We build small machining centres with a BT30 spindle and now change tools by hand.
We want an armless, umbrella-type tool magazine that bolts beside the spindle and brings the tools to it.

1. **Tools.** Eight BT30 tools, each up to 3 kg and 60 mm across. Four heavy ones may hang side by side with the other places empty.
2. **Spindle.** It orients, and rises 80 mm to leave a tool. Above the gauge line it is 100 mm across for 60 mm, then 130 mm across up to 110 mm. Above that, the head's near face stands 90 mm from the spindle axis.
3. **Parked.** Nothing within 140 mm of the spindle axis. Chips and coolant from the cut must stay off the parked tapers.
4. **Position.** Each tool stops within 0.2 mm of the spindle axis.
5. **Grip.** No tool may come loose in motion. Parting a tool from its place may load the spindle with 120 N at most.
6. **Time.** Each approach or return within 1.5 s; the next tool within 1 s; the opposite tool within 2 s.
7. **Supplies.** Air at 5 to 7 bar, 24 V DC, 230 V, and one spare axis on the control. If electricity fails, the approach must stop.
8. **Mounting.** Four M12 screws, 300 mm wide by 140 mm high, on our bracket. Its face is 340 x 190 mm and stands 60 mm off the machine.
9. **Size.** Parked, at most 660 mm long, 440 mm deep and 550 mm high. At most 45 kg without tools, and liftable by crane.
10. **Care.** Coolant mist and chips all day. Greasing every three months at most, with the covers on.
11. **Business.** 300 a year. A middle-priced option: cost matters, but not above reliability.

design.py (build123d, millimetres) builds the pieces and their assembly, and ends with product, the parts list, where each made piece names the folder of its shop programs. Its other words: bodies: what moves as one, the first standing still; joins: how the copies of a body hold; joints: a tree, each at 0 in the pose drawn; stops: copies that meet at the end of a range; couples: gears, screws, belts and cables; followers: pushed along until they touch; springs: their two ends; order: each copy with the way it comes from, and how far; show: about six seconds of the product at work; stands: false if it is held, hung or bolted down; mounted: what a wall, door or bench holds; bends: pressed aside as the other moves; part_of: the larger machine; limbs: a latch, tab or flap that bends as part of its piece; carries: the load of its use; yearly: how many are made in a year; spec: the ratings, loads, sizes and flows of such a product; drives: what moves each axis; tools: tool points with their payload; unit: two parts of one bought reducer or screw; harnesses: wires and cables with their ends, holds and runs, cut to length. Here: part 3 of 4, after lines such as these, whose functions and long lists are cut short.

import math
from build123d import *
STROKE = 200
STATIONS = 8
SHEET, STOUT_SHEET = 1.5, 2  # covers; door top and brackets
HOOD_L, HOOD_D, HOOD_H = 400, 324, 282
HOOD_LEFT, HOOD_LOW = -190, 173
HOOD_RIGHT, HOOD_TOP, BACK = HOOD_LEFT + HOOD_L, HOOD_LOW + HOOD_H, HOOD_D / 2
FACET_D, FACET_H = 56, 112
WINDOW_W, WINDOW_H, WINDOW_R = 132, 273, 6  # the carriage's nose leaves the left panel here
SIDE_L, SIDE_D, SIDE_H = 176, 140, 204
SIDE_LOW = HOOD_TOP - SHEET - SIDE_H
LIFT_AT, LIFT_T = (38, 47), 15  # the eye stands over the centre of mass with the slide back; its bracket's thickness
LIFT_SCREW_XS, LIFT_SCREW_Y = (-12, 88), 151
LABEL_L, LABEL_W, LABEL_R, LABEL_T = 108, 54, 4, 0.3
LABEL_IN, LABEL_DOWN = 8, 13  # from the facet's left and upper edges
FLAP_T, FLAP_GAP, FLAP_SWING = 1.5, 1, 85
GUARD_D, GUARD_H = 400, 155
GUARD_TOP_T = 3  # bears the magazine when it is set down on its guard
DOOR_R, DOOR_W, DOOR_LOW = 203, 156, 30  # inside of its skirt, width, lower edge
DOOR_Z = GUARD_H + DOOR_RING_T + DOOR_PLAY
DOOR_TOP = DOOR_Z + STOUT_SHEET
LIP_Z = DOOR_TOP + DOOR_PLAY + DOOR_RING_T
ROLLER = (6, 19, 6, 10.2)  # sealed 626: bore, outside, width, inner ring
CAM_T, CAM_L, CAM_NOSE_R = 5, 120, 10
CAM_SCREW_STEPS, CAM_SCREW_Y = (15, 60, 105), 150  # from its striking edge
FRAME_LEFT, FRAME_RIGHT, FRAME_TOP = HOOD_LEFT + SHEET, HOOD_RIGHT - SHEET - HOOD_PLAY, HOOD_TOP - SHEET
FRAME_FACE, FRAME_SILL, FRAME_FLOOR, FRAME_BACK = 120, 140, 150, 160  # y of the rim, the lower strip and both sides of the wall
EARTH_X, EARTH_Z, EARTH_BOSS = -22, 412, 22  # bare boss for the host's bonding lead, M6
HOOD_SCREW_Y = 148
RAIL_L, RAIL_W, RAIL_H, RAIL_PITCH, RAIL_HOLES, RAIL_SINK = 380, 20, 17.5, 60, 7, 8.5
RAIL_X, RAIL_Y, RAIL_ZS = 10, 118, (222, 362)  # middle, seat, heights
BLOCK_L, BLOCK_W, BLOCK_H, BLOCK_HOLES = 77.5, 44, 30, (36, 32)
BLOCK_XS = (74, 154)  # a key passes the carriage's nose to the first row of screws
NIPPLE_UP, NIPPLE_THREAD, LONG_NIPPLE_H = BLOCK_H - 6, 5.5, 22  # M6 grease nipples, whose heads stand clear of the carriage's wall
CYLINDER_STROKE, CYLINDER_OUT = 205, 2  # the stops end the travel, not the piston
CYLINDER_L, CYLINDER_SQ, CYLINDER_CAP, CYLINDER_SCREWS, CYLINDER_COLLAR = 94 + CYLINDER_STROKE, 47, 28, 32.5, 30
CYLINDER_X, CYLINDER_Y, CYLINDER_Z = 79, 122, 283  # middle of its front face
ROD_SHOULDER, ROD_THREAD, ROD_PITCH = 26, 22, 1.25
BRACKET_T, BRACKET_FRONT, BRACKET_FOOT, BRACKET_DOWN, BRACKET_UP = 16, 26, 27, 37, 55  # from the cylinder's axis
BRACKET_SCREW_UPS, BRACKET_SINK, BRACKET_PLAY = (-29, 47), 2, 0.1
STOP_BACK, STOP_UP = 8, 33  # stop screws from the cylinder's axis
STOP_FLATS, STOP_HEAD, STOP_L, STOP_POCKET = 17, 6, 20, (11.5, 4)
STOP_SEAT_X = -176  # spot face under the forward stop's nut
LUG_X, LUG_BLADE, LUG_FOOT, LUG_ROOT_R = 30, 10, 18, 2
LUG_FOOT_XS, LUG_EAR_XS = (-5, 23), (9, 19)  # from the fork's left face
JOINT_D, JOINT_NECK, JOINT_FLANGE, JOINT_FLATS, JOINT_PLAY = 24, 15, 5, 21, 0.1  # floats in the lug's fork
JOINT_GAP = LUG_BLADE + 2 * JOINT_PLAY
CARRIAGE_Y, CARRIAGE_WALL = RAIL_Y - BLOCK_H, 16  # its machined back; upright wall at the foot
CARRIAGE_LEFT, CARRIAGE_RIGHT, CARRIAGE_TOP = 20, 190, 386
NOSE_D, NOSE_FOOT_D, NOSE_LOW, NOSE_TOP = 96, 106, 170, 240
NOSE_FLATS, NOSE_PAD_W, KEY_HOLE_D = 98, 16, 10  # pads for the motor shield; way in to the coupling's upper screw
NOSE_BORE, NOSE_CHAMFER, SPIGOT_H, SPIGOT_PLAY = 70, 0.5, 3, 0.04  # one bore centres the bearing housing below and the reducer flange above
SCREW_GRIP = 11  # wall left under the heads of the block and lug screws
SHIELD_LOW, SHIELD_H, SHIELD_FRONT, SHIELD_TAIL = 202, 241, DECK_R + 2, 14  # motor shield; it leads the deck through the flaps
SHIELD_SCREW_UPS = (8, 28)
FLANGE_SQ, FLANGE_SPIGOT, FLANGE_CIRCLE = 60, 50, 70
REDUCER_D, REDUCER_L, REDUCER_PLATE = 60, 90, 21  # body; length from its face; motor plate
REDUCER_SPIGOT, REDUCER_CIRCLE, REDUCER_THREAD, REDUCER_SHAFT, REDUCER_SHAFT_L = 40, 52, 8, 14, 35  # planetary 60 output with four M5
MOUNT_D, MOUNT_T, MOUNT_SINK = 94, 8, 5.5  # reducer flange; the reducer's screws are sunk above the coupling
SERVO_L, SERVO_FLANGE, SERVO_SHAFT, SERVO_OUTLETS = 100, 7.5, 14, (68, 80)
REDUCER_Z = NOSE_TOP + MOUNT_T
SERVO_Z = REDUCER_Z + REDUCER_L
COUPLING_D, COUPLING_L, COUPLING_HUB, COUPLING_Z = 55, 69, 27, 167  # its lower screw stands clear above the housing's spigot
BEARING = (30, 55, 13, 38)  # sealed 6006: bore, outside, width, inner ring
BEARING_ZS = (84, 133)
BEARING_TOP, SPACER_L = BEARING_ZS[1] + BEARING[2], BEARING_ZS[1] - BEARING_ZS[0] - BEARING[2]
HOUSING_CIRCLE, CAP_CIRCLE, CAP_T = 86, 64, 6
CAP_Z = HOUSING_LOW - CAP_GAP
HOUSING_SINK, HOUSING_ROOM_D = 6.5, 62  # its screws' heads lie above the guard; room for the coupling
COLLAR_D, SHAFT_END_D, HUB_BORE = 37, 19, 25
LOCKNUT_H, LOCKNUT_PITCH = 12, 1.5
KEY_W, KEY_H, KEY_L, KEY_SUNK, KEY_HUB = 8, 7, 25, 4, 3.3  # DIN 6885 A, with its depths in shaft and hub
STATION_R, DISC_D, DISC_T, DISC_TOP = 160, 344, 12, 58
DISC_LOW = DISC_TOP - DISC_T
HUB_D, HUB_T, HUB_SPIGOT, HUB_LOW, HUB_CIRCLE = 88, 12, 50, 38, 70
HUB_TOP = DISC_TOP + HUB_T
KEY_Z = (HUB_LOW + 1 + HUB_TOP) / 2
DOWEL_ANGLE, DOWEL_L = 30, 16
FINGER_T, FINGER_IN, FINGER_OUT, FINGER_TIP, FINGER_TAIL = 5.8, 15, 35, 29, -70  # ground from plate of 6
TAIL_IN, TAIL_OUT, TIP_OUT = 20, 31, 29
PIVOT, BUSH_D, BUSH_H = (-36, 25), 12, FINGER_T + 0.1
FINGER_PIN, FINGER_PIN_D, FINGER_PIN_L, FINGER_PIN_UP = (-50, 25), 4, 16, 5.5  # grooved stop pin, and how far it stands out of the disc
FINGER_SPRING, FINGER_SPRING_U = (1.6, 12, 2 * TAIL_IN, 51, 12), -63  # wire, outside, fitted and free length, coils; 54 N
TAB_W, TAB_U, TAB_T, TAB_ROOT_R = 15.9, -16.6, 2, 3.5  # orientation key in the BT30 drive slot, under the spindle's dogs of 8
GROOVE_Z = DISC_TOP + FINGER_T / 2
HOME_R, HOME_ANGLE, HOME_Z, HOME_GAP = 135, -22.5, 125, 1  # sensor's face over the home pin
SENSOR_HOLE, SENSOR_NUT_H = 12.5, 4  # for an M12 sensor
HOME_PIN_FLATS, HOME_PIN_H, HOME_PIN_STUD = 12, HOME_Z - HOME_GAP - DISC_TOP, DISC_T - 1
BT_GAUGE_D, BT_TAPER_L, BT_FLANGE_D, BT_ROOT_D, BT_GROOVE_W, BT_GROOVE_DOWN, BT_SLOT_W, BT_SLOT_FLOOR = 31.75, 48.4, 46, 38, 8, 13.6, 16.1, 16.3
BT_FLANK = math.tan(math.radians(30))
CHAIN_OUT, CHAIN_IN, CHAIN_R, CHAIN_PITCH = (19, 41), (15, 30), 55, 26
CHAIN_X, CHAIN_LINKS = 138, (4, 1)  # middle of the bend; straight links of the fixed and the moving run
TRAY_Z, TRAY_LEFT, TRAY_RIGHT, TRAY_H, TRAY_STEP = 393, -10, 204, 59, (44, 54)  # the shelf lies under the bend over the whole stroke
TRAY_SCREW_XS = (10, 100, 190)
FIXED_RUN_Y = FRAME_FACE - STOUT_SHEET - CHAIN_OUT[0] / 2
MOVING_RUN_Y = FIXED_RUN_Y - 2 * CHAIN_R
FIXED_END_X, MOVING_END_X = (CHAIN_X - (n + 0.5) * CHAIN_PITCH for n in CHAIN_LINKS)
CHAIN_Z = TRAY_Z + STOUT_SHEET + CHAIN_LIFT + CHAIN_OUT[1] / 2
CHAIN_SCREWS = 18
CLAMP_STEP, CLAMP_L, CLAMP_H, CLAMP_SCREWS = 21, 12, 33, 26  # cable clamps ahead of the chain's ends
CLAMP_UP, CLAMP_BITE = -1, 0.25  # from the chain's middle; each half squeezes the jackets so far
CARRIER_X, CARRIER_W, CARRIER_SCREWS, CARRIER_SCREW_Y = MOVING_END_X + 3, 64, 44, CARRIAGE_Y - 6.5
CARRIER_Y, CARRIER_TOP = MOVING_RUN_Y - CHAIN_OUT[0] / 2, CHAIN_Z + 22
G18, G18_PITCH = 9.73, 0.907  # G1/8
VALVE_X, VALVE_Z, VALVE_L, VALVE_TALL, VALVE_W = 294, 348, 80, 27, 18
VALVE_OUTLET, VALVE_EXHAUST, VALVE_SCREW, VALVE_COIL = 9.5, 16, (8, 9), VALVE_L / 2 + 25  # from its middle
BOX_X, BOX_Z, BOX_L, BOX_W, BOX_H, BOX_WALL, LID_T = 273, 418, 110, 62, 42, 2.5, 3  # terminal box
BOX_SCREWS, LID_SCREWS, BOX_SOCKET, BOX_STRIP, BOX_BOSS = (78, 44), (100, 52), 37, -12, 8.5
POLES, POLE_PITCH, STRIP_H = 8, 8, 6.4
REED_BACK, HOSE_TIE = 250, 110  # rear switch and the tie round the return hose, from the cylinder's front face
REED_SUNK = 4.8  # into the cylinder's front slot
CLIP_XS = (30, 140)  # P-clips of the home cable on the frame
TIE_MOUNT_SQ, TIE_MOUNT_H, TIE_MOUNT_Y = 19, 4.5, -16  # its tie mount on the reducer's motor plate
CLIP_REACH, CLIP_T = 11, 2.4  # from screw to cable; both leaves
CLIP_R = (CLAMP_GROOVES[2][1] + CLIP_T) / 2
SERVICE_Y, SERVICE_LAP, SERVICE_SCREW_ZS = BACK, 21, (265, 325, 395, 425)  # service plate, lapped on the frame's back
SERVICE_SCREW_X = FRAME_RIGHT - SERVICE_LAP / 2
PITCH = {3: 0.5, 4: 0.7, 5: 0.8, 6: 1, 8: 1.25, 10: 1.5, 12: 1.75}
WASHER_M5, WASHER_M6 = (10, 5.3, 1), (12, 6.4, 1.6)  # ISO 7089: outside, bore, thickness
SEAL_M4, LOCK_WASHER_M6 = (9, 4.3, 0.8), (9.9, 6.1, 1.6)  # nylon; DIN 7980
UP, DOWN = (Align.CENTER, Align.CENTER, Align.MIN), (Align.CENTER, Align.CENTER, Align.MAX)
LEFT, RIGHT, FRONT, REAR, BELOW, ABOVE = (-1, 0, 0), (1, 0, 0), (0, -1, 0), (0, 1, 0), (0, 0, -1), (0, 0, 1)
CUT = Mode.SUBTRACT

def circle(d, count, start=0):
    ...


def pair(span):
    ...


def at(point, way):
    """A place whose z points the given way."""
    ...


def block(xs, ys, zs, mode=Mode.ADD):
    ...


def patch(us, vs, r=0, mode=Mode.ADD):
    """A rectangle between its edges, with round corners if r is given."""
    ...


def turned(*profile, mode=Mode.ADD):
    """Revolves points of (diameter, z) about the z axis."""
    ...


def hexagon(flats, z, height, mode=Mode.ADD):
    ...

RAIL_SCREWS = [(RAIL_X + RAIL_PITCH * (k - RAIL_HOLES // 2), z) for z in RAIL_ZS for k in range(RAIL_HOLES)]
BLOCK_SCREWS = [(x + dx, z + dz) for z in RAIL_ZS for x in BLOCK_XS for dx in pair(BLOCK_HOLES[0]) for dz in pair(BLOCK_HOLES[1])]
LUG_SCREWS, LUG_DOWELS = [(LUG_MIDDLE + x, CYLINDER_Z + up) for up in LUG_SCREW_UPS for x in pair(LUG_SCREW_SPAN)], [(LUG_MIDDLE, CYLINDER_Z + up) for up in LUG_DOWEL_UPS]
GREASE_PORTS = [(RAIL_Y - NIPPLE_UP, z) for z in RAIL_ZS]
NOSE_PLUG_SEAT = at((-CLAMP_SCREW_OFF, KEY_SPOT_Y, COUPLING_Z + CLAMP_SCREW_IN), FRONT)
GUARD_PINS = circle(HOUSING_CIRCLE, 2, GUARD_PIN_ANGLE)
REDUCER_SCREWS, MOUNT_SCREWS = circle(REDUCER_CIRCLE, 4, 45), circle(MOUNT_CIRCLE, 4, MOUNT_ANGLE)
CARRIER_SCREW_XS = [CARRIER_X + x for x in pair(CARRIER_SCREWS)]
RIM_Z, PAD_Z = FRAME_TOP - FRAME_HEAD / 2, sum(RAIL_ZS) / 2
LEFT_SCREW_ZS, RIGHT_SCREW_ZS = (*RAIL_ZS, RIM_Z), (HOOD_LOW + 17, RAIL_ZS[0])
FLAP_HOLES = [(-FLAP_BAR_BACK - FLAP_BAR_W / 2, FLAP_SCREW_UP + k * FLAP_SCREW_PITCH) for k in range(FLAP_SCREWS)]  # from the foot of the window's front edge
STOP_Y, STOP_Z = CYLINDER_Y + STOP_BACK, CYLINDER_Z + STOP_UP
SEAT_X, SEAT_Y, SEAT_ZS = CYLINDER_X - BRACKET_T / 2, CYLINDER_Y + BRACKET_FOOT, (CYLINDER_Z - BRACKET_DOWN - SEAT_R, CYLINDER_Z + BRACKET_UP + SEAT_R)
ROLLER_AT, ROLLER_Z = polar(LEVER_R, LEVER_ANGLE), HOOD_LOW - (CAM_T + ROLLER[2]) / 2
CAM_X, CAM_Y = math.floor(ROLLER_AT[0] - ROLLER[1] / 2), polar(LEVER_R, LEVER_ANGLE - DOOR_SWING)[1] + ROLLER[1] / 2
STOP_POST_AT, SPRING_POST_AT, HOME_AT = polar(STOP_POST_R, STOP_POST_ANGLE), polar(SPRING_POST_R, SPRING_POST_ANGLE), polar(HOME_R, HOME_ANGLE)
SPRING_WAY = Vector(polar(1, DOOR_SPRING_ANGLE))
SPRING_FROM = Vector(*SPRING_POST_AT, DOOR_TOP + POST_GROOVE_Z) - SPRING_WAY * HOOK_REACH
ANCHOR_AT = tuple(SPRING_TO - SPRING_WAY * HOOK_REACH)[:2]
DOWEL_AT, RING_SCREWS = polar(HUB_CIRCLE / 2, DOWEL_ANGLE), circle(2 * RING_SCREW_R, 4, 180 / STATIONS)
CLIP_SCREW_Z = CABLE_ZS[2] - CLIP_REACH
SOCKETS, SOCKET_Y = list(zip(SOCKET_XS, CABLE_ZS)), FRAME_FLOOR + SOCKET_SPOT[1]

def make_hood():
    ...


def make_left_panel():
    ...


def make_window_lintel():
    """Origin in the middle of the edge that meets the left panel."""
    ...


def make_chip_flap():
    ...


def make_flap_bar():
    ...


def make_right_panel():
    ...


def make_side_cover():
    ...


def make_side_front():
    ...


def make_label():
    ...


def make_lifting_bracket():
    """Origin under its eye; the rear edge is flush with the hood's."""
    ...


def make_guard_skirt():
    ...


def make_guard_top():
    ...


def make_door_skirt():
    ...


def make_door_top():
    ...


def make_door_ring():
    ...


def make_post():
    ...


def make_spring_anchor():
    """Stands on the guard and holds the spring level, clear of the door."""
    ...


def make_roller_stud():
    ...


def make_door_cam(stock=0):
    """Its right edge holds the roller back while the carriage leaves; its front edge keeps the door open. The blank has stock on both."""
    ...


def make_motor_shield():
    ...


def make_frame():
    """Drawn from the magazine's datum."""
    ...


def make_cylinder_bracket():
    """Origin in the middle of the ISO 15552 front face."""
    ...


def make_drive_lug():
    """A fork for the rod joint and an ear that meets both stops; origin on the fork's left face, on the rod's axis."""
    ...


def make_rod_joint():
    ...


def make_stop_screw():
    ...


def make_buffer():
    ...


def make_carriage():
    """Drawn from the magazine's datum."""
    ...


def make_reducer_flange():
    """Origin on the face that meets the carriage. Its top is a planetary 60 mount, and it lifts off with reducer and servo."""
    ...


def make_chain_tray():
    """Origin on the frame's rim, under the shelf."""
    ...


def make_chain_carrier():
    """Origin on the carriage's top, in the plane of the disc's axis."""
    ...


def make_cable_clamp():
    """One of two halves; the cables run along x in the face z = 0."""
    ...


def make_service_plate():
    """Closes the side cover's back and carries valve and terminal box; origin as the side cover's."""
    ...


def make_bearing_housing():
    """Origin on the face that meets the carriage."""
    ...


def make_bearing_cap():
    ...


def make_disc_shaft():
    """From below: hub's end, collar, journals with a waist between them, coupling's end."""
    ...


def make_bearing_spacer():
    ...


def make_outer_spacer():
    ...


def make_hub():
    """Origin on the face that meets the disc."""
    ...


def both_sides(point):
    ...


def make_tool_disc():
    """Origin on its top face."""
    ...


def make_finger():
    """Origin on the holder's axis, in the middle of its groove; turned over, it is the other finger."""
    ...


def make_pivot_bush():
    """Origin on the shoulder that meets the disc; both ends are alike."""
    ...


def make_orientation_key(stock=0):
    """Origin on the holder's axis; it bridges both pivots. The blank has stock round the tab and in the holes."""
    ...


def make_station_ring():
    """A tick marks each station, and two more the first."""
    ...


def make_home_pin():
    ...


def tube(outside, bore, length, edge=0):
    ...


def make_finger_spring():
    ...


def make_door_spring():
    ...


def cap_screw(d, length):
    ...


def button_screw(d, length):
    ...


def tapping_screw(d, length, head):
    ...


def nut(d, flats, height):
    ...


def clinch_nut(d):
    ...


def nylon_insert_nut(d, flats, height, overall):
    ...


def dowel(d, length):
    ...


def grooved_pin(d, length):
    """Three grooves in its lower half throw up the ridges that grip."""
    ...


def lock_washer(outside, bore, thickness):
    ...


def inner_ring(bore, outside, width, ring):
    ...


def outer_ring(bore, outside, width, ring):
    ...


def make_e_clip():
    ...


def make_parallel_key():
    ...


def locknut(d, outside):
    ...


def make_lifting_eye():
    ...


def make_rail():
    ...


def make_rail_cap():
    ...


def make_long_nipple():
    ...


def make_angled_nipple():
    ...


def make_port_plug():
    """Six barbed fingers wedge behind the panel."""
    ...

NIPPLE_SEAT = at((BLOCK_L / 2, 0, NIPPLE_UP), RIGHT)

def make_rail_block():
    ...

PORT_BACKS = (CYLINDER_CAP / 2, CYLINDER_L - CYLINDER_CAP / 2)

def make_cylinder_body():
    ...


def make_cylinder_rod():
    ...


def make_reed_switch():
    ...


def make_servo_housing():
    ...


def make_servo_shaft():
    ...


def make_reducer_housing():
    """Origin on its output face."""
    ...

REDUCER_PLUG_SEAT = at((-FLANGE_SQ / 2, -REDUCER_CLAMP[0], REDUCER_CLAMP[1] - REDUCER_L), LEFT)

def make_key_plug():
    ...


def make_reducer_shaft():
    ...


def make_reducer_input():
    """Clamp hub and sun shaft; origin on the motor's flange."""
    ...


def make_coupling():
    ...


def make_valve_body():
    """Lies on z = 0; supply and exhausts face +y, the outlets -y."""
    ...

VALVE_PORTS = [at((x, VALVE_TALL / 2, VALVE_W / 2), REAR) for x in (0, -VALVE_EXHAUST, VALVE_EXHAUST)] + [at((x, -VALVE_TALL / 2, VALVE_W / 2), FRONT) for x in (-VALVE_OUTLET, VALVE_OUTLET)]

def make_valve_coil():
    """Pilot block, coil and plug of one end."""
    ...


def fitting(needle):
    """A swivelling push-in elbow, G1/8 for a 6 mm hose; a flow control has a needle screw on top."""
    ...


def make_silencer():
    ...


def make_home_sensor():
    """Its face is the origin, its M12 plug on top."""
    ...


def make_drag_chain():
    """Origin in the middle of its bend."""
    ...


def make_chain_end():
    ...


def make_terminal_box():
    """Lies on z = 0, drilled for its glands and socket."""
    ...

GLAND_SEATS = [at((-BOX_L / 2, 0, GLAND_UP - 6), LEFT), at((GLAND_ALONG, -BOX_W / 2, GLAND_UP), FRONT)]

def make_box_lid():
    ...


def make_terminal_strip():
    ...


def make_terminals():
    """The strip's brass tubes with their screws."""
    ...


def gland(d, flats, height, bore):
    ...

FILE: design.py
def panel_socket(pins):
    """M12 connector that goes through a wall from inside; its flange bears on z = 0."""
    with BuildPart() as socket:
        hexagon(19, 0, -3)
        turned((0, 0), (16, 0), (16, 14), (12, 14), (12, 24), (8.2, 24), (8.2, 15), (0, 15))
        with Locations([(*p, 15) for p in circle(5, pins, 45)]):
            Cylinder(0.45, 7, align=UP)
    return socket.part


def make_cable_clip():
    """Nylon P-clip; the screw is the origin, the cable runs along x."""
    with BuildPart() as clip:
        with BuildSketch(Plane.YZ):
            patch((-5, CLIP_REACH), (0, CLIP_T))
            with Locations((CLIP_REACH, CLIP_R)):
                Circle(CLIP_R)
                Circle(CLIP_R - CLIP_T / 2, mode=CUT)
        extrude(amount=5, both=True)
        Cylinder(2.2, CLIP_T, align=UP, mode=CUT)
    return clip.part


def make_tie_mount():
    """The cable runs along y over its bridge."""
    with BuildPart() as mount:
        with BuildSketch():
            RectangleRounded(TIE_MOUNT_SQ, TIE_MOUNT_SQ, 2)
        extrude(amount=1.5)
        Box(6, 10, TIE_MOUNT_H, align=UP)
        block(pair(6), pair(4.5), (1.5, TIE_MOUNT_H - 1.2), CUT)
    return mount.part


def make_tool_holder():
    """BT30 collet chuck ER25 x 60 with its pull stud; origin on the gauge line."""
    root, small = BT_GROOVE_W / 2 - (BT_FLANGE_D - BT_ROOT_D) / 2 * BT_FLANK, BT_GAUGE_D - BT_TAPER_L * 7 / 24
    groove = [(BT_FLANGE_D, -BT_GROOVE_W / 2), (BT_ROOT_D, -root), (BT_ROOT_D, root), (BT_FLANGE_D, BT_GROOVE_W / 2)]
    stud = [(16.5, 0), (16.5, 5), (7, 5), (7, 16), (11, 18), (11, 21), (9, 23), (0, 23)]
    with BuildPart() as holder:
        turned((0, -30), (10, -30), (10, -60), (36, -60), (42, -57), (42, -40), (32, -40), (32, -22), (BT_FLANGE_D, -22), *[(d, z - BT_GROOVE_DOWN) for d, z in groove], (BT_FLANGE_D, -2),
               (BT_GAUGE_D, -2), (BT_GAUGE_D, 0), (small, BT_TAPER_L), *[(d, z + BT_TAPER_L) for d, z in stud])
        for side in (-1, 1):
            block((side * BT_SLOT_FLOOR, side * BT_FLANGE_D), pair(BT_SLOT_W), (-19, 0), CUT)
    return holder.part


# ---------------------------------------------------------------- places

FACET_ANGLE = math.degrees(math.atan2(FACET_H, FACET_D))
HOOD_AT, SIDE_AT = Pos(HOOD_LEFT, 0, HOOD_LOW), Pos(HOOD_RIGHT, BACK, SIDE_LOW)
LABEL_AT = Pos(HOOD_LEFT, FACET_D - BACK, HOOD_TOP) * Rot(X=FACET_ANGLE) * Pos(LABEL_IN + LABEL_L / 2, -LABEL_DOWN - LABEL_W / 2)
FLAPS_AT = [Pos(HOOD_LEFT - FLAP_T / 2, y, HOOD_LOW) * Rot(Z=turn) for y, turn in zip(pair(WINDOW_W), (0, 180))]
FLAP_SCREWS_AT = [at((place * Pos(0, *hole)).position, LEFT) for place in FLAPS_AT for hole in FLAP_HOLES]
BLOCKS_AT = [at((x, RAIL_Y, z), FRONT) * Rot(Z=turn) for z in RAIL_ZS for x, turn in zip(BLOCK_XS, (180, 0))]
CYLINDER_AT = Location(Plane((CYLINDER_X, CYLINDER_Y, CYLINDER_Z), FRONT, LEFT))
CYLINDER_HOLES = [(x, y) for x in pair(CYLINDER_SCREWS) for y in pair(CYLINDER_SCREWS)]
STOPS_AT = [at((LUG_X + LUG_EAR_XS[1] + STOP_HEAD, STOP_Y, STOP_Z), LEFT), at((LUG_X + LUG_EAR_XS[0] - STROKE - STOP_HEAD, STOP_Y, STOP_Z), RIGHT)]
STOP_NUTS_AT = [at((CYLINDER_X - BRACKET_T, STOP_Y, STOP_Z), LEFT), at((STOP_SEAT_X, STOP_Y, STOP_Z), RIGHT)]
REEDS_AT = [at((CYLINDER_X + REED_BACK - gone, CYLINDER_Y - CYLINDER_SQ / 2 + REED_SUNK, CYLINDER_Z), FRONT) * Rot(Z=turn) for gone, turn in ((0, 180), (STROKE, 0))]
FLOW_CONTROLS_AT = [Pos(CYLINDER_X + back, CYLINDER_Y, CYLINDER_Z + CYLINDER_SQ / 2) * Rot(Z=turn) for back, turn in zip(PORT_BACKS, (0, -110))]
VALVE_AT, BOX_AT = at((VALVE_X, SERVICE_Y, VALVE_Z), FRONT), at((BOX_X, SERVICE_Y, BOX_Z), FRONT)
ELBOWS_AT = [VALVE_AT * VALVE_PORTS[port] * Rot(Z=turn) for port, turn in ((0, 90), (3, 160), (4, 90))]
SOCKETS_AT = [*[at((x, SOCKET_Y, z), REAR) for x, z in SOCKETS], BOX_AT * at((BOX_SOCKET, 0, BOX_WALL), BELOW)]
BOX_HOLES = [(x, y) for x in pair(BOX_SCREWS[0]) for y in pair(BOX_SCREWS[1])]
STRIP_AT = BOX_AT * Pos(BOX_STRIP, 0, BOX_BOSS)
REDUCER_AT, SERVO_AT = at((0, 0, REDUCER_Z), BELOW), at((0, 0, SERVO_Z), BELOW)
CHAIN_ENDS_AT = [at((FIXED_END_X, FRAME_FACE - STOUT_SHEET, CHAIN_Z), FRONT), at((MOVING_END_X, CARRIER_Y, CHAIN_Z), REAR)]
CLAMPS_AT = [Pos(x - CLAMP_STEP, y, CHAIN_Z + CLAMP_UP) * Rot(Z=turn) * Rot(X=90) for x, y, turns in ((FIXED_END_X, FIXED_RUN_Y, (180, 0)), (MOVING_END_X, MOVING_RUN_Y, (0, 180))) for turn in turns]
CLIPS_AT = [at((x, FRAME_FLOOR, CLIP_SCREW_Z), FRONT) for x in CLIP_XS]
TIE_MOUNT_AT = at((FLANGE_SQ / 2, TIE_MOUNT_Y, SERVO_Z - REDUCER_PLATE / 2), RIGHT)
STATION_ANGLES = [180 + 360 * k / STATIONS for k in range(STATIONS)]
STATIONS_AT = [Rot(Z=angle) * Pos(STATION_R, 0, GROOVE_Z) for angle in STATION_ANGLES]
FINGERS_AT = [station * Rot(X=turn) for station in STATIONS_AT for turn in (0, 180)]
PIVOTS_AT, FINGER_PINS_AT = ([station * Pos(*p, -FINGER_T / 2) for station in STATIONS_AT for p in both_sides(point)] for point in (PIVOT, FINGER_PIN))

if __name__ == "__main__":
    m3x25, m5x16, m5x20, m6x20, m6x25 = cap_screw(3, 25), cap_screw(5, 16), cap_screw(5, 20), cap_screw(6, 20), cap_screw(6, 25)
    button_m4x8, button_m4x10, button_m4x12, button_m4x16 = (button_screw(4, length) for length in (8, 10, 12, 16))
    button_m5x12, button_m6x25, dowel_6, key_plug = button_screw(5, 12), button_screw(6, 25), dowel(6, DOWEL_L), make_key_plug()
    nut_m3, nut_m4, thin_nut_m10, sensor_nut = nylon_insert_nut(3, 5.5, 2.4, 4), nylon_insert_nut(4, 7, 3.2, 5), nut(10, 16, 5), nut(12, 17, SENSOR_NUT_H)
    lid_screw, strip_screw, washer_m6, finger_pin = tapping_screw(2.9, 13, 5.6), tapping_screw(2.2, 13, 4.2), tube(*WASHER_M6), grooved_pin(FINGER_PIN_D, FINGER_PIN_L)
    eye, rail, rail_block, stop_screw, buffer, post, door_ring = make_lifting_eye(), make_rail(), make_rail_block(), make_stop_screw(), make_buffer(), make_post(), make_door_ring()
    chip_flap, flap_bar, rail_cap = make_chip_flap(), make_flap_bar(), make_rail_cap()
    bearing_inner, bearing_outer, elbow, flow_control = inner_ring(*BEARING), outer_ring(*BEARING), fitting(False), fitting(True)
    coil, silencer, reed_switch, chain_end, cable_clamp, cable_clip = make_valve_coil(), make_silencer(), make_reed_switch(), make_chain_end(), make_cable_clamp(), make_cable_clip()
    finger, pivot_bush, orientation_key, finger_spring, tool_holder = make_finger(), make_pivot_bush(), make_orientation_key(), make_finger_spring(), make_tool_holder()

    assembly = Compound(children=[
        Pos() * make_frame(),  # Frame-1
        HOOD_AT * make_hood(),  # Hood-1
        HOOD_AT * make_left_panel(),  # Left panel-1
        HOOD_AT * Pos(SHEET, 0, WINDOW_H) * make_window_lintel(),  # Window lintel-1
        *[at((HOOD_LEFT, y, z), LEFT) * make_port_plug() for y, z in GREASE_PORTS],  # Port plug
        HOOD_AT * Pos(HOOD_L - SHEET) * make_right_panel(),  # Right panel-1
        SIDE_AT * make_side_cover(),  # Side cover-1
        SIDE_AT * Pos(0, SHEET - SIDE_D) * make_side_front(),  # Side front-1
        LABEL_AT * make_label(),  # Label-1
        Pos(*LIFT_AT, HOOD_TOP) * make_lifting_bracket(),  # Lifting bracket-1
        *[Pos(x, LIFT_SCREW_Y, HOOD_TOP + LIFT_T) * cap_screw(8, 30) for x in LIFT_SCREW_XS],  # Lifting screw
        Pos(*LIFT_AT, HOOD_TOP + LIFT_T) * eye,  # Lifting eye-1
        *[at((HOOD_LEFT, HOOD_SCREW_Y, z), LEFT) * button_m5x12 for z in LEFT_SCREW_ZS],  # Hood screw
        *[at((HOOD_RIGHT, HOOD_SCREW_Y, z), RIGHT) * button_m5x12 for z in RIGHT_SCREW_ZS],  # Hood screw
        *[at((FRAME_RIGHT, HOOD_SCREW_Y, z), RIGHT) * tube(*WASHER_M5) for z in RIGHT_SCREW_ZS],  # Hood shim
        *[place * chip_flap for place in FLAPS_AT],  # Chip flap
        *[Pos(-(FLAP_T + STOUT_SHEET) / 2) * place * flap_bar for place in FLAPS_AT],  # Flap bar
        *[place * Pos(0, 0, FLAP_T / 2 + STOUT_SHEET) * button_m4x8 for place in FLAP_SCREWS_AT],  # Flap screw
        *[place * at((0, 0, -FLAP_T / 2 - SHEET), BELOW) * clinch_nut(4) for place in FLAP_SCREWS_AT],  # Flap nut
        *[at((RAIL_X, RAIL_Y, z), FRONT) * rail for z in RAIL_ZS],  # Rail
        *[at((x, RAIL_Y - RAIL_H + RAIL_SINK, z), FRONT) * m5x20 for x, z in RAIL_SCREWS],  # Rail screw
        *[at((x, RAIL_Y - RAIL_H, z), FRONT) * rail_cap for x, z in RAIL_SCREWS],  # Rail cap
        *[place * rail_block for place in BLOCKS_AT],  # Rail block
        *[place * NIPPLE_SEAT * make_long_nipple() for place in BLOCKS_AT[::2]],  # Long nipple
        *[place * NIPPLE_SEAT * Rot(Z=90) * make_angled_nipple() for place in BLOCKS_AT[1::2]],  # Angled nipple
        Pos(CYLINDER_X, CYLINDER_Y, CYLINDER_Z) * make_cylinder_bracket(),  # Cylinder bracket-1
        *[at((SEAT_X, FRAME_BACK - BRACKET_SINK, CYLINDER_Z + up), REAR) * m6x20 for up in BRACKET_SCREW_UPS],  # Bracket screw
        CYLINDER_AT * make_cylinder_body(),  # Cylinder body-1
        CYLINDER_AT * Pos(0, 0, CYLINDER_OUT) * make_cylinder_rod(),  # Cylinder rod-1
        *[CYLINDER_AT * Pos(*p, BRACKET_T) * m6x25 for p in CYLINDER_HOLES],  # Cylinder screw
        at((LUG_X - JOINT_PLAY, CYLINDER_Y, CYLINDER_Z), RIGHT) * make_rod_joint(),  # Rod joint-1
        at((LUG_X + LUG_BLADE + JOINT_PLAY + JOINT_FLANGE, CYLINDER_Y, CYLINDER_Z), RIGHT) * thin_nut_m10,  # Rod nut-1
        *[place * stop_screw for place in STOPS_AT],  # Stop screw
        *[place * Pos(0, 0, STOP_HEAD - STOP_POCKET[1]) * buffer for place in STOPS_AT],  # Buffer
        *[place * thin_nut_m10 for place in STOP_NUTS_AT],  # Stop nut
        *[place * reed_switch for place in REEDS_AT],  # Reed switch
        Pos(CAM_X, CAM_Y, HOOD_LOW - CAM_T) * make_door_cam(),  # Door cam-1
        *[at((CAM_X - step, CAM_SCREW_Y, HOOD_LOW - CAM_T), BELOW) * cap_screw(6, 16) for step in CAM_SCREW_STEPS],  # Cam screw

        Pos() * make_carriage(),  # Carriage-1
        *[at((x, CARRIAGE_Y - SCREW_GRIP, z), FRONT) * m5x16 for x, z in BLOCK_SCREWS],  # Block screw
        Pos(LUG_X, CYLINDER_Y, CYLINDER_Z) * make_drive_lug(),  # Drive lug-1
        *[at((x, CARRIAGE_Y - DOWEL_L / 2, z), REAR) * dowel_6 for x, z in LUG_DOWELS],  # Lug dowel
        *[at((x, CARRIAGE_Y - SCREW_GRIP, z), FRONT) * m6x20 for x, z in LUG_SCREWS],  # Lug screw
        REDUCER_AT * make_reducer_housing(),  # Reducer housing-1
        REDUCER_AT * make_reducer_shaft(),  # Reducer shaft-1
        SERVO_AT * make_reducer_input(),  # Reducer input-1
        REDUCER_AT * REDUCER_PLUG_SEAT * key_plug,  # Reducer plug-1
        Pos(0, 0, NOSE_TOP) * make_reducer_flange(),  # Reducer flange-1
        *[at((*p, NOSE_TOP - SPIGOT_H + MOUNT_SINK), BELOW) * cap_screw(5, 12) for p in REDUCER_SCREWS],  # Reducer screw
        *[Pos(*p, REDUCER_Z) * m5x20 for p in MOUNT_SCREWS],  # Flange screw
        SERVO_AT * make_servo_housing(),  # Servo housing-1
        SERVO_AT * make_servo_shaft(),  # Servo shaft-1
        *[Pos(*p, SERVO_Z + SERVO_FLANGE) * m5x16 for p in circle(FLANGE_CIRCLE, 4, 45)],  # Servo screw
        Pos(0, 0, SHIELD_LOW) * make_motor_shield(),  # Motor shield-1
        *[at((0, side * (NOSE_FLATS / 2 + SHEET), SHIELD_LOW + up), (0, side, 0)) * button_m5x12 for side in (-1, 1) for up in SHIELD_SCREW_UPS],  # Shield screw
        Pos(0, 0, COUPLING_Z) * make_coupling(),  # Coupling-1
        NOSE_PLUG_SEAT * key_plug,  # Nose plug-1
        Pos(0, 0, NOSE_LOW) * make_bearing_housing(),  # Bearing housing-1
        *[at((*p, GUARD_H + HOUSING_SINK), BELOW) * m6x20 for p in circle(HOUSING_CIRCLE, 4, 45)],  # Housing screw
        Pos(0, 0, HUB_TOP) * make_disc_shaft(),  # Disc shaft-1
        *[Pos(0, 0, z) * bearing_inner for z in BEARING_ZS],  # Bearing inner ring
        *[Pos(0, 0, z) * bearing_outer for z in BEARING_ZS],  # Bearing outer ring
        Pos(0, 0, BEARING_ZS[0] + BEARING[2]) * make_bearing_spacer(),  # Bearing spacer-1
        Pos(0, 0, BEARING_ZS[0] + BEARING[2]) * make_outer_spacer(),  # Outer spacer-1
        Pos(0, 0, BEARING_TOP) * locknut(BEARING[0], 45),  # Bearing locknut-1
        Pos(0, 0, CAP_Z) * make_bearing_cap(),  # Bearing cap-1
        *[at((*p, CAP_Z - CAP_T), BELOW) * button_m4x16 for p in circle(CAP_CIRCLE, 6)],  # Cap screw

        Pos() * make_guard_skirt(),  # Guard skirt-1
        Pos(0, 0, GUARD_H - GUARD_TOP_T) * make_guard_top(),  # Guard top-1
        *[at((*p, GUARD_H - GUARD_TOP_T), BELOW) * button_m5x12 for p in circle(HOUSING_CIRCLE, 4)],  # Guard screw
        *[Pos(*p, GUARD_H - FINGER_PIN_UP) * at((0, 0, FINGER_PIN_L), BELOW) * finger_pin for p in GUARD_PINS],  # Guard pin
        *[Pos(*p, z) * post for p, z in ((STOP_POST_AT, GUARD_H), (SPRING_POST_AT, DOOR_TOP))],  # Post
        Pos(*ANCHOR_AT, GUARD_H) * make_spring_anchor(),  # Spring anchor-1
        *[place * door_ring for place in (Pos(0, 0, GUARD_H), at((0, 0, LIP_Z), BELOW))],  # Door ring
        Pos(0, 0, DOOR_Z) * make_door_top(),  # Door top-1
        Pos(0, 0, DOOR_LOW) * make_door_skirt(),  # Door skirt-1
        Pos(*ROLLER_AT, DOOR_TOP) * make_roller_stud(),  # Roller stud-1
        Pos(*ROLLER_AT, ROLLER_Z) * inner_ring(*ROLLER),  # Roller inner ring-1
        Pos(*ROLLER_AT, ROLLER_Z) * outer_ring(*ROLLER),  # Roller outer ring-1
        Pos(*ROLLER_AT, ROLLER_Z + ROLLER[2]) * make_e_clip(),  # Roller clip-1
        Location(Plane(SPRING_FROM, SPRING_WAY.cross(Vector(ABOVE)), SPRING_WAY)) * make_door_spring(),  # Door spring-1
        Pos(*HOME_AT, HOME_Z) * make_home_sensor(),  # Home sensor-1
        *[Pos(*HOME_AT, z) * sensor_nut for z in (GUARD_H, GUARD_H - GUARD_TOP_T - SENSOR_NUT_H)],  # Sensor nut

        Pos(HUB_BORE / 2 - KEY_SUNK, 0, KEY_Z) * make_parallel_key(),  # Hub key-1
        Pos(0, 0, DISC_TOP) * make_hub(),  # Hub-1
        at((0, 0, HUB_LOW), BELOW) * locknut(HUB_BORE, 38),  # Hub locknut-1
        Pos(*DOWEL_AT, DISC_TOP - DOWEL_L / 2) * dowel_6,  # Hub dowel-1
        Pos(0, 0, DISC_TOP) * make_tool_disc(),  # Tool disc-1
        *[at((*p, DISC_LOW), BELOW) * washer_m6 for p in circle(HUB_CIRCLE, 6)],  # Disc washer
        *[at((*p, DISC_LOW - WASHER_M6[2]), BELOW) * m6x25 for p in circle(HUB_CIRCLE, 6)],  # Disc screw
        at((0, 0, DISC_LOW), BELOW) * make_station_ring(),  # Station ring-1
        *[at((*p, DISC_LOW - SHEET), BELOW) * button_m4x10 for p in RING_SCREWS],  # Ring screw
        Pos(*HOME_AT, DISC_TOP) * make_home_pin(),  # Home pin-1
        *[place * finger for place in FINGERS_AT],  # Finger
        *[place * pivot_bush for place in PIVOTS_AT],  # Pivot bush
        *[place * Pos(0, 0, FINGER_PIN_UP - FINGER_PIN_L) * finger_pin for place in FINGER_PINS_AT],  # Finger pin
        *[place * at((FINGER_SPRING_U, -TAIL_IN, 0), REAR) * finger_spring for place in STATIONS_AT],  # Finger spring
        *[place * Pos(0, 0, BUSH_H - FINGER_T / 2) * orientation_key for place in STATIONS_AT],  # Orientation key
        *[place * Pos(0, 0, BUSH_H + TAB_T) * washer_m6 for place in PIVOTS_AT],  # Pivot washer
        *[place * Pos(0, 0, BUSH_H + TAB_T + WASHER_M6[2]) * button_m6x25 for place in PIVOTS_AT],  # Pivot screw
        *[place * Pos(0, 0, BT_GROOVE_DOWN) * tool_holder for place in STATIONS_AT],  # Tool holder

        Pos(0, FRAME_FACE, TRAY_Z) * make_chain_tray(),  # Chain tray-1
        *[at((x, FRAME_FACE - STOUT_SHEET, RIM_Z), FRONT) * button_m5x12 for x in TRAY_SCREW_XS],  # Tray screw
        Pos(CARRIER_X, 0, CARRIAGE_TOP) * make_chain_carrier(),  # Chain carrier-1
        *[Pos(x, CARRIER_SCREW_Y, CARRIAGE_TOP + STOUT_SHEET) * button_m5x12 for x in CARRIER_SCREW_XS],  # Carrier screw
        Pos(CHAIN_X, FIXED_RUN_Y - CHAIN_R, CHAIN_Z) * make_drag_chain(),  # Drag chain-1
        *[place * chain_end for place in CHAIN_ENDS_AT],  # Chain end
        *[place * Pos(0, y, 2) * button_m4x8 for place in CHAIN_ENDS_AT for y in pair(CHAIN_SCREWS)],  # Chain screw

        *[place * at((0, y, -STOUT_SHEET), BELOW) * clinch_nut(4) for place in CHAIN_ENDS_AT for y in pair(CHAIN_SCREWS)],  # Chain nut
        *[place * cable_clamp for place in CLAMPS_AT],  # Cable clamp
        *[place * Pos(0, y, CHAIN_OUT[0] / 2) * m3x25 for place in CLAMPS_AT[1::2] for y in pair(CLAMP_SCREWS)],  # Clamp screw
        *[place * Pos(0, y, CHAIN_OUT[0] / 2 + STOUT_SHEET) * clinch_nut(3) for place in CLAMPS_AT[::2] for y in pair(CLAMP_SCREWS)],  # Clamp nut
        *[place * cable_clip for place in CLIPS_AT],  # Cable clip
        *[place * Pos(0, 0, CLIP_T) * button_m4x10 for place in CLIPS_AT],  # Clip screw
        TIE_MOUNT_AT * make_tie_mount(),  # Tie mount-1
        SOCKETS_AT[0] * panel_socket(4),  # Motor socket-1
        SOCKETS_AT[1] * panel_socket(8),  # Encoder socket-1
        *[at((EARTH_X, BACK + k * WASHER_M6[2], EARTH_Z), REAR) * washer_m6 for k in range(2)],  # Earth washer
        at((EARTH_X, BACK + 2 * WASHER_M6[2], EARTH_Z), REAR) * lock_washer(*LOCK_WASHER_M6),  # Earth lock washer-1
        at((EARTH_X, BACK + 2 * WASHER_M6[2] + LOCK_WASHER_M6[2], EARTH_Z), REAR) * cap_screw(6, 16),  # Earth screw-1
        SIDE_AT * make_service_plate(),  # Service plate-1
        *[at((SERVICE_SCREW_X, BACK + STOUT_SHEET, z), REAR) * button_m5x12 for z in SERVICE_SCREW_ZS],  # Plate screw
        VALVE_AT * make_valve_body(),  # Valve body-1
        *[VALVE_AT * Rot(Z=turn) * coil for turn in (0, 180)],  # Valve coil
        *[VALVE_AT * Pos(x, VALVE_SCREW[1], VALVE_W) * m3x25 for x in pair(2 * VALVE_SCREW[0])],  # Valve screw
        *[VALVE_AT * at((x, VALVE_SCREW[1], -STOUT_SHEET), BELOW) * nut_m3 for x in pair(2 * VALVE_SCREW[0])],  # Valve nut
        *[VALVE_AT * port * silencer for port in VALVE_PORTS[1:3]],  # Silencer
        *[place * elbow for place in ELBOWS_AT],  # Elbow
        *[place * flow_control for place in FLOW_CONTROLS_AT],  # Flow control
        BOX_AT * make_terminal_box(),  # Terminal box-1
        *[BOX_AT * Pos(*p, BOX_WALL) * tube(*SEAL_M4) for p in BOX_HOLES],  # Box washer
        *[BOX_AT * Pos(*p, BOX_WALL + SEAL_M4[2]) * button_m4x12 for p in BOX_HOLES],  # Box screw
        *[BOX_AT * at((*p, -STOUT_SHEET), BELOW) * nut_m4 for p in BOX_HOLES],  # Box nut
        BOX_AT * Pos(0, 0, BOX_H) * make_box_lid(),  # Box lid-1
        *[BOX_AT * Pos(x, y, BOX_H + LID_T) * lid_screw for x in pair(LID_SCREWS[0]) for y in pair(LID_SCREWS[1])],  # Lid screw
        STRIP_AT * make_terminal_strip(),  # Terminal strip-1
        STRIP_AT * make_terminals(),  # Terminals-1
        *[STRIP_AT * Pos(x, 0, STRIP_H) * strip_screw for x in pair(4 * POLE_PITCH)],  # Strip screw
        BOX_AT * GLAND_SEATS[0] * gland(12, 15, 21, 4.3),  # Small gland-1
        BOX_AT * GLAND_SEATS[0] * at((0, 0, -BOX_WALL), BELOW) * nut(12, 15, 2.8),  # Small gland nut-1
        BOX_AT * GLAND_SEATS[1] * gland(20, 24, 22, 9.5),  # Large gland-1
        BOX_AT * GLAND_SEATS[1] * at((0, 0, -BOX_WALL), BELOW) * nut(20, 24, 3),  # Large gland nut-1
        SOCKETS_AT[2] * panel_socket(8),  # Signal socket-1
        *[place * Pos(0, 0, wall) * nut(16, 19, 2.8) for place, wall in zip(SOCKETS_AT, (BACK - SOCKET_Y, BACK - SOCKET_Y, BOX_WALL + STOUT_SHEET))],  # Socket nut
    ])


# ---------------------------------------------------------------- product

def copies(piece, last, first=1, step=1):
    return [f"{piece}-{k}" for k in range(first, last + 1, step)]


def single(*pieces):
    return [f"{piece}-1" for piece in pieces]


def spot(place, *local):
    return [round(v, 3) for v in (place * Pos(*local)).position]


def aim(place, *local):
    return [round(b - a, 3) for a, b in zip(spot(place, 0, 0, 0), spot(place, *local))]


def thread(male, d, pitch, start, end):
    """start and end are points, or heights on the piece's axis."""
    start, end = (list(p) if isinstance(p, (tuple, list)) else [0, 0, p] for p in (start, end))
    return {"male": male, "d": d, "pitch": pitch, "from": start, "to": end}


def made(material, finish, *pieces):
    return {piece: {"folder": piece.lower().replace(" ", "_"), "material": material, "finish": finish} for piece in pieces}


def standard(name, *pieces):
    return {piece: {"bought": name} for piece in pieces}


def unit(name, material, finish, grams, *threads):
    return {"bought": name, "material": material, "finish": finish, "grams": grams, **({"threads": list(threads)} if threads else {})}


def put(what, way=None, travel=40):
    return {"put": [what] if isinstance(what, str) else what, **({"from": list(way), "travel": travel} if way else {})}


def group(name, *steps):
    return {"group": name, "steps": list(steps)}


RAIL_UNIT = "profile rail 20 with two square carriages, 380 long, 17.8 kN"
CYLINDER_UNIT = "ISO air cylinder 32 x 205, cushioned, magnetic piston, 483 N at 6 bar"
SERVO_UNIT = "AC servo motor with plain shaft, flat side plugs and thermal protector in the winding, flange 60, 230 V 400 W, 3000 rpm, 1.27 N m, rotor 0.56 kg cm2"
REDUCER_UNIT = "precision planetary gearbox 60 with round output and clamp hub, ratio 40, 40 N m, peak 64 N m, 5 arcmin"
VALVE_UNIT = "pneumatic solenoid valve 5/3, G1/8, 24 V DC 3 W, closed middle, two coils, upright plugs"
CHAIN_UNIT, BOX_UNIT, STRIP_UNIT = "drag chain 15 x 30 inside, R 55, 12 links that snap open, with end brackets", "ABS junction box 110 x 62 x 45, IP65", "screw terminal strip with 8 poles at 8 mm, 2.5 mm2, 450 V, 24 A"
G18_STUD = thread(True, G18, G18_PITCH, 0, -6)
NIPPLE_STUD = thread(True, 6, PITCH[6], 0, -NIPPLE_THREAD)
GROOVED_PIN = unit("grooved pin 4 x 16, half length, stainless steel, ISO 8741", "stainless steel 303", "stainless steel", 1.5)
KEY_PLUG = unit("push-in hole plug 8 mm, flat head 10", "LDPE", "black plastic", 0.3)
SOCKET_THREAD = thread(True, 16, 1.5, 0, 14)
FINGERS = 2 * STATIONS

PIECES = {
    **made("aluminium A356", "grey paint", "Frame", "Carriage"),
    **made("stainless steel 304", "stainless steel", "Hood", "Left panel", "Right panel", "Side cover", "Side front", "Guard skirt", "Guard top", "Door top", "Door skirt", "Post", "Roller stud",
           "Motor shield", "Chain tray", "Chain carrier", "Service plate", "Station ring", "Flap bar", "Window lintel", "Spring anchor"),
    **made("rubber NBR", "black rubber", "Chip flap"),
    **made("PET", "white plastic", "Label"),
    **made("steel C45", "blackened steel", "Cylinder bracket", "Drive lug", "Rod joint", "Stop screw", "Door cam", "Finger", "Orientation key", "Home pin"),
    **made("steel C45", "ground steel", "Disc shaft", "Bearing spacer", "Outer spacer", "Pivot bush"),
    **made("aluminium 6061-T6", "anodised aluminium", "Reducer flange", "Bearing housing", "Bearing cap", "Hub", "Tool disc", "Lifting bracket"),
    **made("acetal (POM)", "black plastic", "Door ring", "Cable clamp"),
    **made("rubber PU", "#c8a028 plastic", "Buffer"),
    **made("spring steel", "zinc steel", "Finger spring", "Door spring"),
    # Every screw in a tapped hole or a clinch nut but the earth screw goes in with medium thread locker.
    **standard("ISO4762 M3x25", "Clamp screw", "Valve screw"),
    **standard("ISO4762 M5x12", "Reducer screw"),
    **standard("ISO4762 M5x16", "Block screw", "Servo screw"),
    **standard("ISO4762 M5x20", "Rail screw", "Flange screw"),
    **standard("ISO4762 M6x16", "Cam screw", "Earth screw"),
    **standard("ISO4762 M6x20", "Bracket screw", "Lug screw", "Housing screw"),
    **standard("ISO4762 M6x25", "Cylinder screw", "Disc screw"),
    **standard("ISO4762 M8x30", "Lifting screw"),
    **standard("ISO7380 M4x8 A2", "Flap screw", "Chain screw"),
    **standard("ISO7380 M4x10 A2", "Ring screw", "Clip screw"),
    **standard("ISO7380 M4x12 A2", "Box screw"),
    **standard("ISO7380 M4x16 A2", "Cap screw"),
    **standard("ISO7380 M5x12 A2", "Hood screw", "Shield screw", "Guard screw", "Tray screw", "Carrier screw", "Plate screw"),
    **standard("ISO7380 M6x25", "Pivot screw"),
    **standard("TAPPING 2.9x13", "Lid screw"),
    **standard("TAPPING 2.2x13", "Strip screw"),
    **standard("CLINCH M3", "Clamp nut"),
    **standard("CLINCH M4", "Chain nut", "Flap nut"),
    **standard("ISO10511 M3", "Valve nut"),
    **standard("ISO10511 M4", "Box nut"),
    **standard("ISO4035 M10", "Stop nut"),
    **standard("ISO4035 M10x1.25", "Rod nut"),
    **standard("NYLON M4", "Box washer"),  # seals the screw's hole in the box's floor
    **standard("ISO7089 M5", "Hood shim"),
    **standard("ISO7089 M6", "Disc washer", "Pivot washer", "Earth washer"),
    **standard("ISO2338 6x16", "Hub dowel", "Lug dowel"),
    **standard("DIN6799 5", "Roller clip"),
    **standard("BEARING 6006", "Bearing inner ring", "Bearing outer ring"),
    **standard("BEARING 626", "Roller inner ring", "Roller outer ring"),
    "Lifting eye": unit("eye bolt M8 with high collar, 140 kg, zinc-plated", "forged steel C15E", "zinc steel", 55, thread(True, 8, 1.25, -13, 0)),
    "Finger pin": GROOVED_PIN,
    "Guard pin": GROOVED_PIN,
    "Earth lock washer": unit("spring lock washer M6, DIN 7980, square section, 6.1 x 9.9 x 1.6", "spring steel", "zinc steel", 0.5),
    "Hub key": unit("round-ended key 8 x 7 x 25 to DIN 6885 A", "steel C45", "steel", 10),
    "Bearing locknut": unit("precision lock nut M30 x 1.5, 45 x 12, radial screws", "alloy steel 42CrMo4", "blackened steel", 78, thread(False, BEARING[0], LOCKNUT_PITCH, 0, LOCKNUT_H)),
    "Hub locknut": unit("precision lock nut M25 x 1.5, 38 x 12, radial screws", "alloy steel 42CrMo4", "blackened steel", 56, thread(False, HUB_BORE, LOCKNUT_PITCH, 0, LOCKNUT_H)),
    "Rail": unit(RAIL_UNIT, "bearing steel", "ground steel", 840),
    "Rail block": unit(RAIL_UNIT, "bearing steel", "ground steel", 300, thread(False, 6, PITCH[6], spot(NIPPLE_SEAT, 0, 0, 0), spot(NIPPLE_SEAT, 0, 0, -NIPPLE_THREAD - 1)),
                       *[thread(False, 5, 0.8, (x, y, BLOCK_H), (x, y, BLOCK_H - 6)) for x in pair(BLOCK_HOLES[0]) for y in pair(BLOCK_HOLES[1])]),
    "Rail cap": unit("flush hole cap for a profile rail's M5 screws, 9.5 x 2.2", "acetal", "green plastic", 0.2),
    "Long nipple": unit("long straight grease nipple M6, DIN 71412 head, 22 high", "steel", "zinc steel", 6, NIPPLE_STUD),
    "Angled nipple": unit("grease nipple M6, DIN 71412 C, 90 degrees", "steel", "zinc steel", 8.3, NIPPLE_STUD),
    "Cylinder body": unit(CYLINDER_UNIT, "aluminium", "anodised aluminium", 760,
                          *[thread(False, 6, 1, (*p, face), (*p, floor)) for p in CYLINDER_HOLES for face, floor in ((0, -16), (-CYLINDER_L, 16 - CYLINDER_L))],
                          *[thread(False, G18, G18_PITCH, (0, CYLINDER_SQ / 2, -back), (0, CYLINDER_SQ / 2 - 10, -back)) for back in PORT_BACKS]),
    "Cylinder rod": unit(CYLINDER_UNIT, "chromed steel C45", "chrome", 295, thread(True, 10, ROD_PITCH, ROD_SHOULDER, ROD_SHOULDER + ROD_THREAD)),
    "Reed switch": unit("reed switch for a cylinder's slot, with clamp screw and lead, 24 V DC", "pa6", "black plastic", 2),
    "Servo housing": unit(SERVO_UNIT, "aluminium and steel", "black paint", 1131),
    "Servo shaft": unit(SERVO_UNIT, "steel C45", "steel", 169),
    "Reducer housing": unit(REDUCER_UNIT, "steel and aluminium", "grey paint", 1060, *[thread(False, 5, 0.8, (*p, 0), (*p, -REDUCER_THREAD)) for p in REDUCER_SCREWS],
                            *[thread(False, 5, 0.8, (*p, -REDUCER_L), (*p, 10 - REDUCER_L)) for p in circle(FLANGE_CIRCLE, 4, 45)]),
    "Reducer shaft": unit(REDUCER_UNIT, "alloy steel 42CrMo4", "steel", 105),
    "Reducer input": unit(REDUCER_UNIT, "steel", "steel", 92),
    "Reducer plug": KEY_PLUG,
    "Nose plug": KEY_PLUG,
    "Port plug": unit("hole plug 20 mm, flat head 24, panel 0.8 to 3.2", "pa66", "black plastic", 1.29),
    "Coupling": unit("bellows coupling with clamp hubs 30 N m, 55 x 69, bores 14 and 19", "aluminium hubs, stainless steel bellows", "aluminium", 345),
    "Home sensor": unit("inductive proximity switch M12 x 60, flush, 2 mm, PNP 24 V, with plug", "brass, nickel plated", "nickel", 28, thread(True, 12, 1, 0, 42)),
    "Sensor nut": unit("sensor nut M12x1, 17 across flats, 4 high", "brass, nickel plated", "nickel", 4.6, thread(False, 12, 1, 0, SENSOR_NUT_H)),
    "Valve body": unit(VALVE_UNIT, "aluminium", "aluminium", 78, *[thread(False, G18, G18_PITCH, spot(port, 0, 0, 0), spot(port, 0, 0, -8)) for port in VALVE_PORTS]),
    "Valve coil": unit(VALVE_UNIT, "pa6 over copper", "black plastic", 61),
    "Silencer": unit("sintered silencer G1/8", "sintered bronze", "brass", 8, G18_STUD),
    "Elbow": unit("swivel push-in elbow G1/8, 6 mm tube, 10 bar", "brass and pbt", "black plastic", 13, G18_STUD),
    "Flow control": unit("swivel meter-out flow control elbow G1/8, 6 mm tube, 10 bar", "brass and pbt", "black plastic", 18, G18_STUD),
    "Drag chain": unit(CHAIN_UNIT, "pa6 glass filled", "black plastic", 95),
    "Chain end": unit(CHAIN_UNIT, "pa6 glass filled", "black plastic", 9),
    "Cable clip": {**unit("nylon P-clip 4.3 mm, 10 wide, M4, black", "pa6", "black plastic", 0.6), "flexible": True},
    "Tie mount": unit("cable tie mount 19 x 19 with oil-proof acrylic adhesive", "pa66", "black plastic", 0.8),
    "Terminal box": unit(BOX_UNIT, "ABS", "light grey plastic", 60),
    "Box lid": unit(BOX_UNIT, "ABS", "light grey plastic", 21),
    "Terminal strip": unit(STRIP_UNIT, "pa6", "white plastic", 6),
    "Terminals": unit(STRIP_UNIT, "brass", "brass", 10),
    "Small gland": unit("nylon cable gland M12 x 1.5, IP68", "pa6", "light grey plastic", 4, thread(True, 12, 1.5, 0, -8)),
    "Small gland nut": unit("hex lock nut M12x1.5, 15 across flats, 2.8 high", "brass, nickel plated", "nickel", 2, thread(False, 12, 1.5, 0, 2.8)),
    "Large gland": unit("nylon cable gland M20 x 1.5 with a seal for four cables", "pa6", "light grey plastic", 10, thread(True, 20, 1.5, 0, -8)),
    "Large gland nut": unit("hex lock nut M20x1.5, 24 across flats, 3 high", "brass, nickel plated", "nickel", 5, thread(False, 20, 1.5, 0, 3)),
    "Motor socket": unit("panel connector M12 S, 3 + PE, 630 V 12 A, with moulded cable", "brass, nickel plated", "nickel", 22, SOCKET_THREAD),
    "Encoder socket": unit("panel connector M12 X, 8 pins, screened, 50 V 0.5 A, with moulded cable", "brass, nickel plated", "nickel", 22, SOCKET_THREAD),
    "Signal socket": unit("panel connector M12 A, 8 pins, 30 V 2 A, with leads", "brass, nickel plated", "nickel", 22, SOCKET_THREAD),
    "Socket nut": unit("hex lock nut M16x1.5, 19 across flats, 2.8 high", "brass, nickel plated", "nickel", 3, thread(False, 16, 1.5, 0, 2.8)),
    "Tool holder": unit("tool holder BT30 ER25 x 60 with pull stud", "alloy steel 42CrMo4", "ground steel", 560),
}

# Threads by which made pieces screw into each other, and the rod joint's fine one
PIECES["Rod joint"]["threads"] = [thread(False, 10, ROD_PITCH, -JOINT_FLANGE, JOINT_GAP + JOINT_FLANGE)]
PIECES["Home pin"]["threads"] = [thread(True, 6, PITCH[6], -2 * PITCH[6], -HOME_PIN_STUD)]
PIECES["Tool disc"]["threads"] = [thread(False, 6, PITCH[6], (*HOME_AT, 0), (*HOME_AT, -DISC_T))]
PIECES["Stop screw"]["threads"] = [thread(True, 10, PITCH[10], -2 * PITCH[10], -STOP_L)]
PIECES["Cylinder bracket"]["threads"] = [thread(False, 10, PITCH[10], (0, STOP_BACK, STOP_UP), (-BRACKET_T, STOP_BACK, STOP_UP))]
PIECES["Frame"]["threads"] = [thread(False, 10, PITCH[10], (FRAME_LEFT, STOP_Y, STOP_Z), (STOP_SEAT_X, STOP_Y, STOP_Z))]
